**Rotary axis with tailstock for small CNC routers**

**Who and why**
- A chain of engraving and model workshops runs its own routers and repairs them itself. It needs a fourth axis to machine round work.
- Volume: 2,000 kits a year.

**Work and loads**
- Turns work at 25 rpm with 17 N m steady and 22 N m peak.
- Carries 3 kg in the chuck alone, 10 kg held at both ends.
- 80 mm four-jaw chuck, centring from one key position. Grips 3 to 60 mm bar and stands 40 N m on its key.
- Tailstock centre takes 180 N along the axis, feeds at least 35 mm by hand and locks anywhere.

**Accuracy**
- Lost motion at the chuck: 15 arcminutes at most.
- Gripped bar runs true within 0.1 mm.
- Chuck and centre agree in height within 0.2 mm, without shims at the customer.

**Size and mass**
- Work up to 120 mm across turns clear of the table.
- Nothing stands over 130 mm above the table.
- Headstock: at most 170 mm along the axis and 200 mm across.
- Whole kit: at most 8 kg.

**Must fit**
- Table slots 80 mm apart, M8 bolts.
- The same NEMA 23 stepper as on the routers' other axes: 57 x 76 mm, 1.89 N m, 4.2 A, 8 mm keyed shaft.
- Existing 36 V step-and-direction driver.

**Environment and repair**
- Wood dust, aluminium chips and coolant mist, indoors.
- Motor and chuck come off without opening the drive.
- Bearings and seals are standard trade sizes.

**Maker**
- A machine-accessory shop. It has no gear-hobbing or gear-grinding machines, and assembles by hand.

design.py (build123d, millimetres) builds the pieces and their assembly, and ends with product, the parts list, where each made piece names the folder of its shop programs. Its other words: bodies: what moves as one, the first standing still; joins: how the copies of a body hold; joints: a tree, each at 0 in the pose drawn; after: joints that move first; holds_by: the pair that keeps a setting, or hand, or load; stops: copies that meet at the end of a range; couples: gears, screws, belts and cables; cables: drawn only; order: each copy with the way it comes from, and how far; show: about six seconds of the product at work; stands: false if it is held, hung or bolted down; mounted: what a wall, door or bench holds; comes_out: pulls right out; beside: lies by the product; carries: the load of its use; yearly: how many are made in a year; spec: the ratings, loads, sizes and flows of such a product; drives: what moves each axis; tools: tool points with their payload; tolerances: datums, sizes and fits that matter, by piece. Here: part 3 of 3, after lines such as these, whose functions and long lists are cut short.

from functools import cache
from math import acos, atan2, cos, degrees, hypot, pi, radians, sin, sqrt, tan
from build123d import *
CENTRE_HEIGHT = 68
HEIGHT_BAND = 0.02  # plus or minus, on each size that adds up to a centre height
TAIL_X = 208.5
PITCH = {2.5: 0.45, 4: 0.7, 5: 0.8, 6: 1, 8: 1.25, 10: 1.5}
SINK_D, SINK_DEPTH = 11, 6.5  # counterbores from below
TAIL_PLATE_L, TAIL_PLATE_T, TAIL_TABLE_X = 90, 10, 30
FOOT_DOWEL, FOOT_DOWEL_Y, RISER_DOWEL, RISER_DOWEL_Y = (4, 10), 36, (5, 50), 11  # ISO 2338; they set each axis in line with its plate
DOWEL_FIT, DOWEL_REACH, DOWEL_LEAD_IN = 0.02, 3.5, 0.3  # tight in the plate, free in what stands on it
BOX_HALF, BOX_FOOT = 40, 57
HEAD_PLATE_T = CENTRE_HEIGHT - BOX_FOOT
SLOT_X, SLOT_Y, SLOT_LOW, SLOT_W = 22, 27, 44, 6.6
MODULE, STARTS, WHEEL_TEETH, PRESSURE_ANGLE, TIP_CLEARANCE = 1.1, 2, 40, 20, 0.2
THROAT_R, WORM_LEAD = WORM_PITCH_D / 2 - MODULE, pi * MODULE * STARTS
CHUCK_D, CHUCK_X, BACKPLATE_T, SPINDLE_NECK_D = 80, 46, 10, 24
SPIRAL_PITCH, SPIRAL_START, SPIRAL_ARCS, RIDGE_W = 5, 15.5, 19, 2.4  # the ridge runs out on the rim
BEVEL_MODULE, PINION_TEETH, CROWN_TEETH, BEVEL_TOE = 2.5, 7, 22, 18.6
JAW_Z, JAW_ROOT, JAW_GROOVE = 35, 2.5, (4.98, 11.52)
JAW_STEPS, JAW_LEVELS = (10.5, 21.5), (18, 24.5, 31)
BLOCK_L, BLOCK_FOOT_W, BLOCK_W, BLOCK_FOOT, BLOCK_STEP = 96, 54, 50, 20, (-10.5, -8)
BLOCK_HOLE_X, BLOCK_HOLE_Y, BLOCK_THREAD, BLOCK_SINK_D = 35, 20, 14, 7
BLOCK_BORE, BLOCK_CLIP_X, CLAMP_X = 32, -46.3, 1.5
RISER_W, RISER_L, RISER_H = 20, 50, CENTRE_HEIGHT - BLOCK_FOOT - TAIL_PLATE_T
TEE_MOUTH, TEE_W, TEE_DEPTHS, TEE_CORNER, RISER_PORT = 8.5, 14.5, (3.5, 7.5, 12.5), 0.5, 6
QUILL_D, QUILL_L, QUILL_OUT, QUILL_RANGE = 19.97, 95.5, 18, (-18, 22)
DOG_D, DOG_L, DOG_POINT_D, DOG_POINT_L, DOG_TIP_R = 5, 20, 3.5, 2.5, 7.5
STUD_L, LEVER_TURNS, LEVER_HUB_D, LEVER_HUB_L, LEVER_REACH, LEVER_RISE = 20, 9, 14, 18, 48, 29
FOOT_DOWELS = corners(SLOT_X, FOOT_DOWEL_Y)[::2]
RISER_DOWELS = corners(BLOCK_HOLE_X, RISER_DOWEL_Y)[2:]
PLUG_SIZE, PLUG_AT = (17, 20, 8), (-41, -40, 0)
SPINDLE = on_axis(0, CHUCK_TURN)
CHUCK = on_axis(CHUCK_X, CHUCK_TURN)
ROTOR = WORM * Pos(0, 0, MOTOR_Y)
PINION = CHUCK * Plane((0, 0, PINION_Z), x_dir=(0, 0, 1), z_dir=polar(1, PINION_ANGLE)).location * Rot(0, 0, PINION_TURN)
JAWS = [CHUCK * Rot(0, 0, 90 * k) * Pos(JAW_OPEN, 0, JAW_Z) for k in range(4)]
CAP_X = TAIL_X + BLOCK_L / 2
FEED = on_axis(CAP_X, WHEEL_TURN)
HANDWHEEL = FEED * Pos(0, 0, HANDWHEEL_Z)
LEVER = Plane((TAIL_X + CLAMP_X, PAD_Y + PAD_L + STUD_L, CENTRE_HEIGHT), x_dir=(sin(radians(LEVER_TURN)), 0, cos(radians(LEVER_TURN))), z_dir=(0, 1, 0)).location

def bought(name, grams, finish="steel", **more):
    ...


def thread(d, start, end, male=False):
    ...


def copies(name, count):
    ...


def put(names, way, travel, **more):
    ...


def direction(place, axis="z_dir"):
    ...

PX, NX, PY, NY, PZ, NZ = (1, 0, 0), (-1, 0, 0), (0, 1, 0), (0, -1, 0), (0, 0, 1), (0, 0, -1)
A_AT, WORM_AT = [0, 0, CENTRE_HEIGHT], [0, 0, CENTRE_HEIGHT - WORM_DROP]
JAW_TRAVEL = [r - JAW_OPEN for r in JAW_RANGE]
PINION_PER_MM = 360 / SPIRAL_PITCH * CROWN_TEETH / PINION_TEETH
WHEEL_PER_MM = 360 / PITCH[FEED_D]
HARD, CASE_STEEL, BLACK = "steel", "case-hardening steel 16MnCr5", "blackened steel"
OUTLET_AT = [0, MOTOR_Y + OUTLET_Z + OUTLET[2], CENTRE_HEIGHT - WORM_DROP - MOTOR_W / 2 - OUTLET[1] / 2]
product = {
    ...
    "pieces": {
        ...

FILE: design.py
        "Plug ring": bought("copper sealing ring DIN 7603 A 8 x 11.5 x 1", 0.5, "copper", material="copper"),
        "Wiper": bought("metal-cased rod wiper 20 x 28 x 4 NBR", 3, "black rubber", material="rubber NBR"),
        "Clamp lever": bought("adjustable clamping lever 45, M6 x 20", 38, "black paint", threads=[thread(6, (0, 0, 0), (0, 0, -STUD_L), True)]),
        "Dog screw": bought("dog point set screw ISO 4028 M5x20", 2, BLACK, threads=[thread(DOG_D, (0, 0, 0), (0, 0, DOG_POINT_L - DOG_L), True)]),
        "Dog nut": {"bought": "ISO4032 M5"},
        "Foot screw": {"bought": "ISO4762 M6x16", "finish": BLACK},
        "Foot nut": {"bought": "ISO4032 M6"},
        "Cover screw": {"bought": "ISO7380 M4x8", "finish": "zinc steel"},
        "Flange screw": {"bought": "ISO4762 M5x14", "finish": BLACK},
        "Motor screw": {"bought": "ISO4762 M5x14", "finish": BLACK},
        "Spindle bolt": {"bought": "ISO4017 M8x16"},
        "Lock washer": bought("ribbed lock washer M8, 8.4 x 13 x 0.8", 0.5, BLACK, material="spring steel"),
        "Chuck screw": {"bought": "ISO4762 M6x20", "finish": BLACK},
        "Chuck cover screw": {"bought": "ISO10642 M2.5x10", "finish": BLACK},
        "Riser screw": {"bought": "ISO4762 M6x55", "finish": "zinc steel"},
        "Cap screw": {"bought": "ISO4762 M5x18", "finish": BLACK},
        "Feed washer": {"bought": "ISO7089 M8"},
        "Feed nut": {"bought": "ISO4032 M8"},
        "Set screw": {"bought": "ISO4026 M4x8"},
    },
    "bodies": {
        "frame": ["Head plate-1", "Gear housing-1"],
        "spindle": ["Wheel hub-1", "Worm wheel-1", "Wheel key-1", *copies("Output bearing inner ring", 2), "Spindle-1", "Spindle key-1", "End washer-1", "Lock washer-1", "Spindle bolt-1",
                    "Chuck body-1", *copies("Chuck screw", 3), "Lock pin-1", "Chuck cover-1", *copies("Chuck cover screw", 3)],
        "worm": ["Worm-1", "Input bearing inner ring-1", "End bearing inner ring-1", "Support ring-1", "Shaft circlip-1", "Motor rotor-1", "Motor key-1", "Input sleeve-1"],
        "pinion": ["Pinion-1"],
        "scroll": ["Scroll-1"],
        **{f"jaw {k}": [f"Jaw {k}-1"] for k in range(1, 5)},
        "handwheel": ["Feed screw-1", "Feed washer-1", "Feed nut-1", "Handwheel key-1", "Handwheel-1", "Set screw-1"],
        "quill": ["Quill-1", "Centre-1"],
        "lever": ["Clamp lever-1"],
    },
    "joins": [
        ["Worm wheel-1", "Wheel hub-1", "press"],
        *[[name, "Wheel hub-1", "press"] for name in copies("Output bearing inner ring", 2)],
        ["Input bearing inner ring-1", "Worm-1", "press"],
        ["End bearing inner ring-1", "Worm-1", "press"],
        ["Output seal-1", "Gear housing-1", "press"],
        ["Output seal-2", "Bearing cover-1", "press"],
        ["Input seal-1", "Motor flange-1", "press"],
        ["End cap-1", "Gear housing-1", "press"],
        ["Input sleeve-1", "Worm-1", "press"],
        ["Key bar-1", "Key shaft-1", "press"],
        ["Centre-1", "Quill-1", "press"],
        ["Quill sleeve-1", "Quill housing-1", "press"],
        ["Wiper-1", "Quill sleeve-1", "press"],
        ["Thrust bush-1", "Rear cap-1", "press"],
        *[[name, "Head plate-1", "press"] for name in copies("Foot dowel", 2)],
        *[[name, "Tail plate-1", "press"] for name in copies("Riser dowel", 2)],
    ],
    "joints": [
        {"name": "A", "type": "hinge", "on": "frame", "moves": "spindle", "at": A_AT, "axis": PX},
        {"name": "worm", "type": "hinge", "on": "frame", "moves": "worm", "at": WORM_AT, "axis": PY},
        # Pinion and jaws have no outer stop: past this range the spiral winds the jaws on out, 4 first, and they pull right out for the reverse set
        {"name": "pinion", "type": "hinge", "on": "spindle", "moves": "pinion", "at": list(PINION.position), "axis": direction(PINION), "range": [mm * PINION_PER_MM for mm in JAW_TRAVEL]},
        {"name": "scroll", "type": "hinge", "on": "spindle", "moves": "scroll", "at": list(CHUCK.position), "axis": PX},
        *[{"name": f"jaw {k + 1}", "type": "slide", "on": "spindle", "moves": f"jaw {k + 1}", "at": list(place.position), "axis": direction(place, "x_dir"), "range": JAW_TRAVEL}
          for k, place in enumerate(JAWS)],
        {"name": "lever", "type": "screw", "on": "frame", "moves": "lever", "at": list(LEVER.position), "axis": PY, "pitch": PITCH[6], "range": [0, 360 * LEVER_TURNS], "comes_out": True},
        {"name": "handwheel", "type": "hinge", "on": "frame", "moves": "handwheel", "at": [CAP_X, 0, CENTRE_HEIGHT], "axis": NX, "range": [mm * WHEEL_PER_MM for mm in QUILL_RANGE], "after": {"lever": 90}},
        {"name": "quill", "type": "slide", "on": "frame", "moves": "quill", "at": [TAIL_X, 0, CENTRE_HEIGHT], "axis": NX, "range": QUILL_RANGE, "after": {"lever": 90}, "holds_by": ["Clamp pad-1", "Quill-1"]},
    ],
    "stops": [{"joint": "quill", "at": end, "between": ["Quill-1", "Dog screw-1"]} for end in QUILL_RANGE],
    "couples": [
        {"follows": "worm", "drive": "A", "ratio": -WHEEL_TEETH / STARTS, "between": ["Worm-1", "Worm wheel-1"]},
        {"follows": "scroll", "drive": "pinion", "ratio": -PINION_TEETH / CROWN_TEETH, "between": ["Scroll-1", "Pinion-1"]},
        *[{"follows": f"jaw {k}", "drive": "scroll", "ratio": -SPIRAL_PITCH / 360, "between": [f"Jaw {k}-1", "Scroll-1"]} for k in range(1, 5)],
        {"follows": "quill", "drive": "handwheel", "ratio": 1 / WHEEL_PER_MM, "between": ["Quill-1", "Feed screw-1"], "left": True},
    ],
    # At 4.2 A and 36 V the motor pulls about 1.4 N m at 500 rpm: 19 N m through 20:1 at 70%. Creeping, its 1.89 N m give 22 N m at 60%.
    # The worm does not surely lock itself, so the motor stays energised under load.
    "drives": [{"joint": "A", "by": ["Motor-1", "Motor rotor-1"], "rated": 17, "peak": 22, "speed": 150, "brake": False}],
    "tools": [{"on": "Chuck body-1", "at": [CHUCK_X + JAW_Z + JAW_LEVELS[-1], 0, CENTRE_HEIGHT], "payload_kg": 3}],
    # Supply: one rail, 36 to 48 V DC, from the host's fused step-and-direction driver, set to 4.2 A a phase.
    # The kit's stop relay, not drawn, halts cutter and step pulses at once and cuts the driver's power only after the cutter's run-down.
    # Motor: phases A (black, green) and B (red, blue), 4 x 0.5 mm2 in one lead to the keyed plug. There is no brake, encoder, sensor or fan.
    "cables": [{"d": 4.5, "finish": "black rubber", "through": [["frame", OUTLET_AT, PY], ["frame", [*PLUG_AT[:2], PLUG_SIZE[2] / 2], PY]]}],
    "order": [
        {"put": ["Head plate-1"]},
        put(copies("Foot dowel", 2), PZ, 10),
        {"group": "gearbox", "steps": [
            {"put": ["Gear housing-1"]},
            put(["Output bearing outer ring-1", "Output bearing inner ring-1"], NX, 60),
            {"group": "wheel set", "steps": [{"put": ["Wheel hub-1"]}, put("Wheel key-1", direction(SPINDLE, "x_dir"), 10), put("Worm wheel-1", PX, 45)]},
            put("@wheel set", NX, 70),
            put(["Output bearing outer ring-2", "Output bearing inner ring-2"], NX, 25),
            {"group": "cover", "steps": [{"put": ["Bearing cover-1"]}, put("Cover O-ring-1", PX, 15), put("Output shim-1", PX, 15)]},
            put("@cover", NX, 25),
            put(copies("Cover screw", 4), NX, 15),
            {"group": "worm shaft", "steps": [{"put": ["Worm-1"]}, put(["Input bearing outer ring-1", "Input bearing inner ring-1"], NY, 30)]},
            put("@worm shaft", NY, 90, lead=WORM_LEAD, at=WORM_AT),
            put("Support ring-1", PY, 25),
            put(["End bearing outer ring-1", "End bearing inner ring-1"], PY, 30),
            put("Shaft circlip-1", PY, 20),
            put("Bore circlip-1", PY, 20),
            put("End cap-1", PY, 15),
            put("Output seal-1", PX, 15),
            put("Output seal-2", NX, 15),
            # The worm is pushed home against its circlip and the gap is measured; this shim then leaves it no end float
            put("Worm shim-1", NY, 20),
            {"group": "flange", "steps": [{"put": ["Motor flange-1"]}, put("Flange O-ring-1", PY, 10), put("Input seal-1", NY, 20)]},
            put("@flange", NY, 25),
            put(copies("Flange screw", 3), NY, 25),
            # The wheel's play is measured first; then 40 ml of VG 320 oil go in before the plug and are not drawn
            put("Plug ring-1", PY, 10),
            put("Oil plug-1", PY, 20),
        ]},
        put("@gearbox", PZ, 20),
        put(copies("Foot nut", 4)[::3], NX, 20),
        put(copies("Foot nut", 4)[1:3], PX, 20),
        put(copies("Foot screw", 4), NZ, 30),
        put("Input sleeve-1", NY, 30),
        {"group": "motor", "steps": [{"put": ["Motor-1", "Motor rotor-1"]}, put("Motor key-1", direction(ROTOR, "x_dir"), 10)]},
        put("@motor", NY, 30),
        put(copies("Motor screw", 4), NY, 90),
        put("Motor plug-1", NX, 20),
        {"group": "chuck", "steps": [
            {"put": ["Chuck body-1"]},
            *[put(f"Jaw {k + 1}-1", direction(place, "x_dir"), 40) for k, place in enumerate(JAWS)],
            put("Scroll-1", NX, 45),
            put("Pinion-1", direction(PINION), 40),
            put("Lock pin-1", NX, 35),
            put("Chuck cover-1", NX, 35),
            put(copies("Chuck cover screw", 3), NX, 20),
            put("Spindle-1", NX, 15),
            put(copies("Chuck screw", 3), NX, 30),
            put("Spindle key-1", direction(SPINDLE, "x_dir"), 10),
        ]},
        put("@chuck", PX, 70),
        put("End washer-1", NX, 10),
        put("Lock washer-1", NX, 10),
        put("Spindle bolt-1", NX, 25),
        {"group": "tailstock", "steps": [
            {"put": ["Quill housing-1"]},
            put("Bore circlip-2", NX, 10),
            {"group": "guide", "steps": [{"put": ["Quill sleeve-1"]}, put("Wiper-1", NX, 10), put("Clamp pad-1", PY, 10)]},
            put("@guide", PX, 100),
            {"group": "barrel", "steps": [{"put": ["Quill-1"]}, put("Centre-1", NX, 30)]},
            put("@barrel", NX, 85),
            put("Dog screw-1", NZ, 20),
            put("Dog nut-1", NZ, 15),
            put("Clamp lever-1", PY, 15),
            put("Feed screw-1", PX, 65),
            {"group": "cap", "steps": [{"put": ["Rear cap-1"]}, put("Thrust bush-1", NX, 15)]},
            put("@cap", PX, 40),
            put(copies("Cap screw", 2), PX, 30),
            put("Feed washer-1", PX, 30),
            put("Feed nut-1", PX, 30),
            put("Handwheel key-1", direction(FEED, "x_dir"), 10),
            put("Handwheel-1", PX, 25),
            put("Set screw-1", [-v for v in direction(HANDWHEEL, "x_dir")], 15),
            {"group": "stand", "steps": [{"put": ["Tail plate-1"]}, put(copies("Riser dowel", 2), PZ, 15), put(copies("Riser", 2), PZ, 45)]},
            put("@stand", NZ, 10),
            put(copies("Riser screw", 4), NZ, 70),
        ]},
        put("@tailstock", PZ, 120),
        {"group": "key", "steps": [{"put": ["Key shaft-1"]}, put("Key bar-1", NY, 60)]},
        put("@key", PZ, 30),
        put([f"Reverse jaw {k}-1" for k in range(1, 5)], PZ, 30),
    ],
    "show": [
        {"move": {"lever": 90}, "seconds": 0.4},
        {"move": {"handwheel": -15 * WHEEL_PER_MM}, "seconds": 1.2},
        {"move": {"pinion": -6 * PINION_PER_MM}, "seconds": 1.4},
        {"move": {"handwheel": 3 * WHEEL_PER_MM}, "seconds": 1.2},
        {"move": {"lever": 0}, "seconds": 0.4},
        {"move": {"A": 360}, "seconds": 2.4, "steady": True},
    ],
    # Chuck and quill stand at one height without shims. A kit's two risers are faced at one setting and stay a pair, so the quill lies level.
    "tolerances": {
        "Head plate": {"datums": [[0, 0, 0], *[[x, y, SINK_DEPTH] for x, y in FOOT_DOWELS]], "features": [{"at": [0, 0, HEAD_PLATE_T], "place": HEIGHT_BAND}]},
        "Gear housing": {"features": [{"at": [SLOT_X, (SLOT_Y + FOOT_DOWEL_Y) / 2, -BOX_FOOT], "place": HEIGHT_BAND}]},
        "Tail plate": {"datums": [[0, 0, 0], *[[x, y, SINK_DEPTH] for x, y in RISER_DOWELS]], "features": [{"at": [0, 0, TAIL_PLATE_T], "place": HEIGHT_BAND}]},
        "Riser": {"features": [{"at": [(RISER_W + TEE_MOUTH) / 4, 0, RISER_H], "place": HEIGHT_BAND}]},
        "Quill housing": {"datums": [[0, BLOCK_HOLE_Y, -BLOCK_FOOT], *[[x, y, DOWEL_REACH - BLOCK_FOOT] for x, y in RISER_DOWELS]],
                          "features": [{"at": [0, 0, BLOCK_BORE / 2], "size": "H7", "position": 2 * HEIGHT_BAND}]},
    },
    "carries": [{"on": ["Chuck body-1", "Centre-1"], "newtons": 100}],
    "stands": False,
    "mounted": ["Head plate-1", "Tail plate-1"],
    "beside": ["Key shaft-1", "Key bar-1", *[f"Reverse jaw {k}-1" for k in range(1, 5)]],
    "spec": {"grams": 6600, "volts": 36, "mates": [["Motor flange-1", "NEMA 23"]], "loads": [{"joint": "A", "newton_metres": 22}, {"joint": "pinion", "newton_metres": 40}, {"on": "Centre-1", "newtons": 180, "way": PX}]},
}
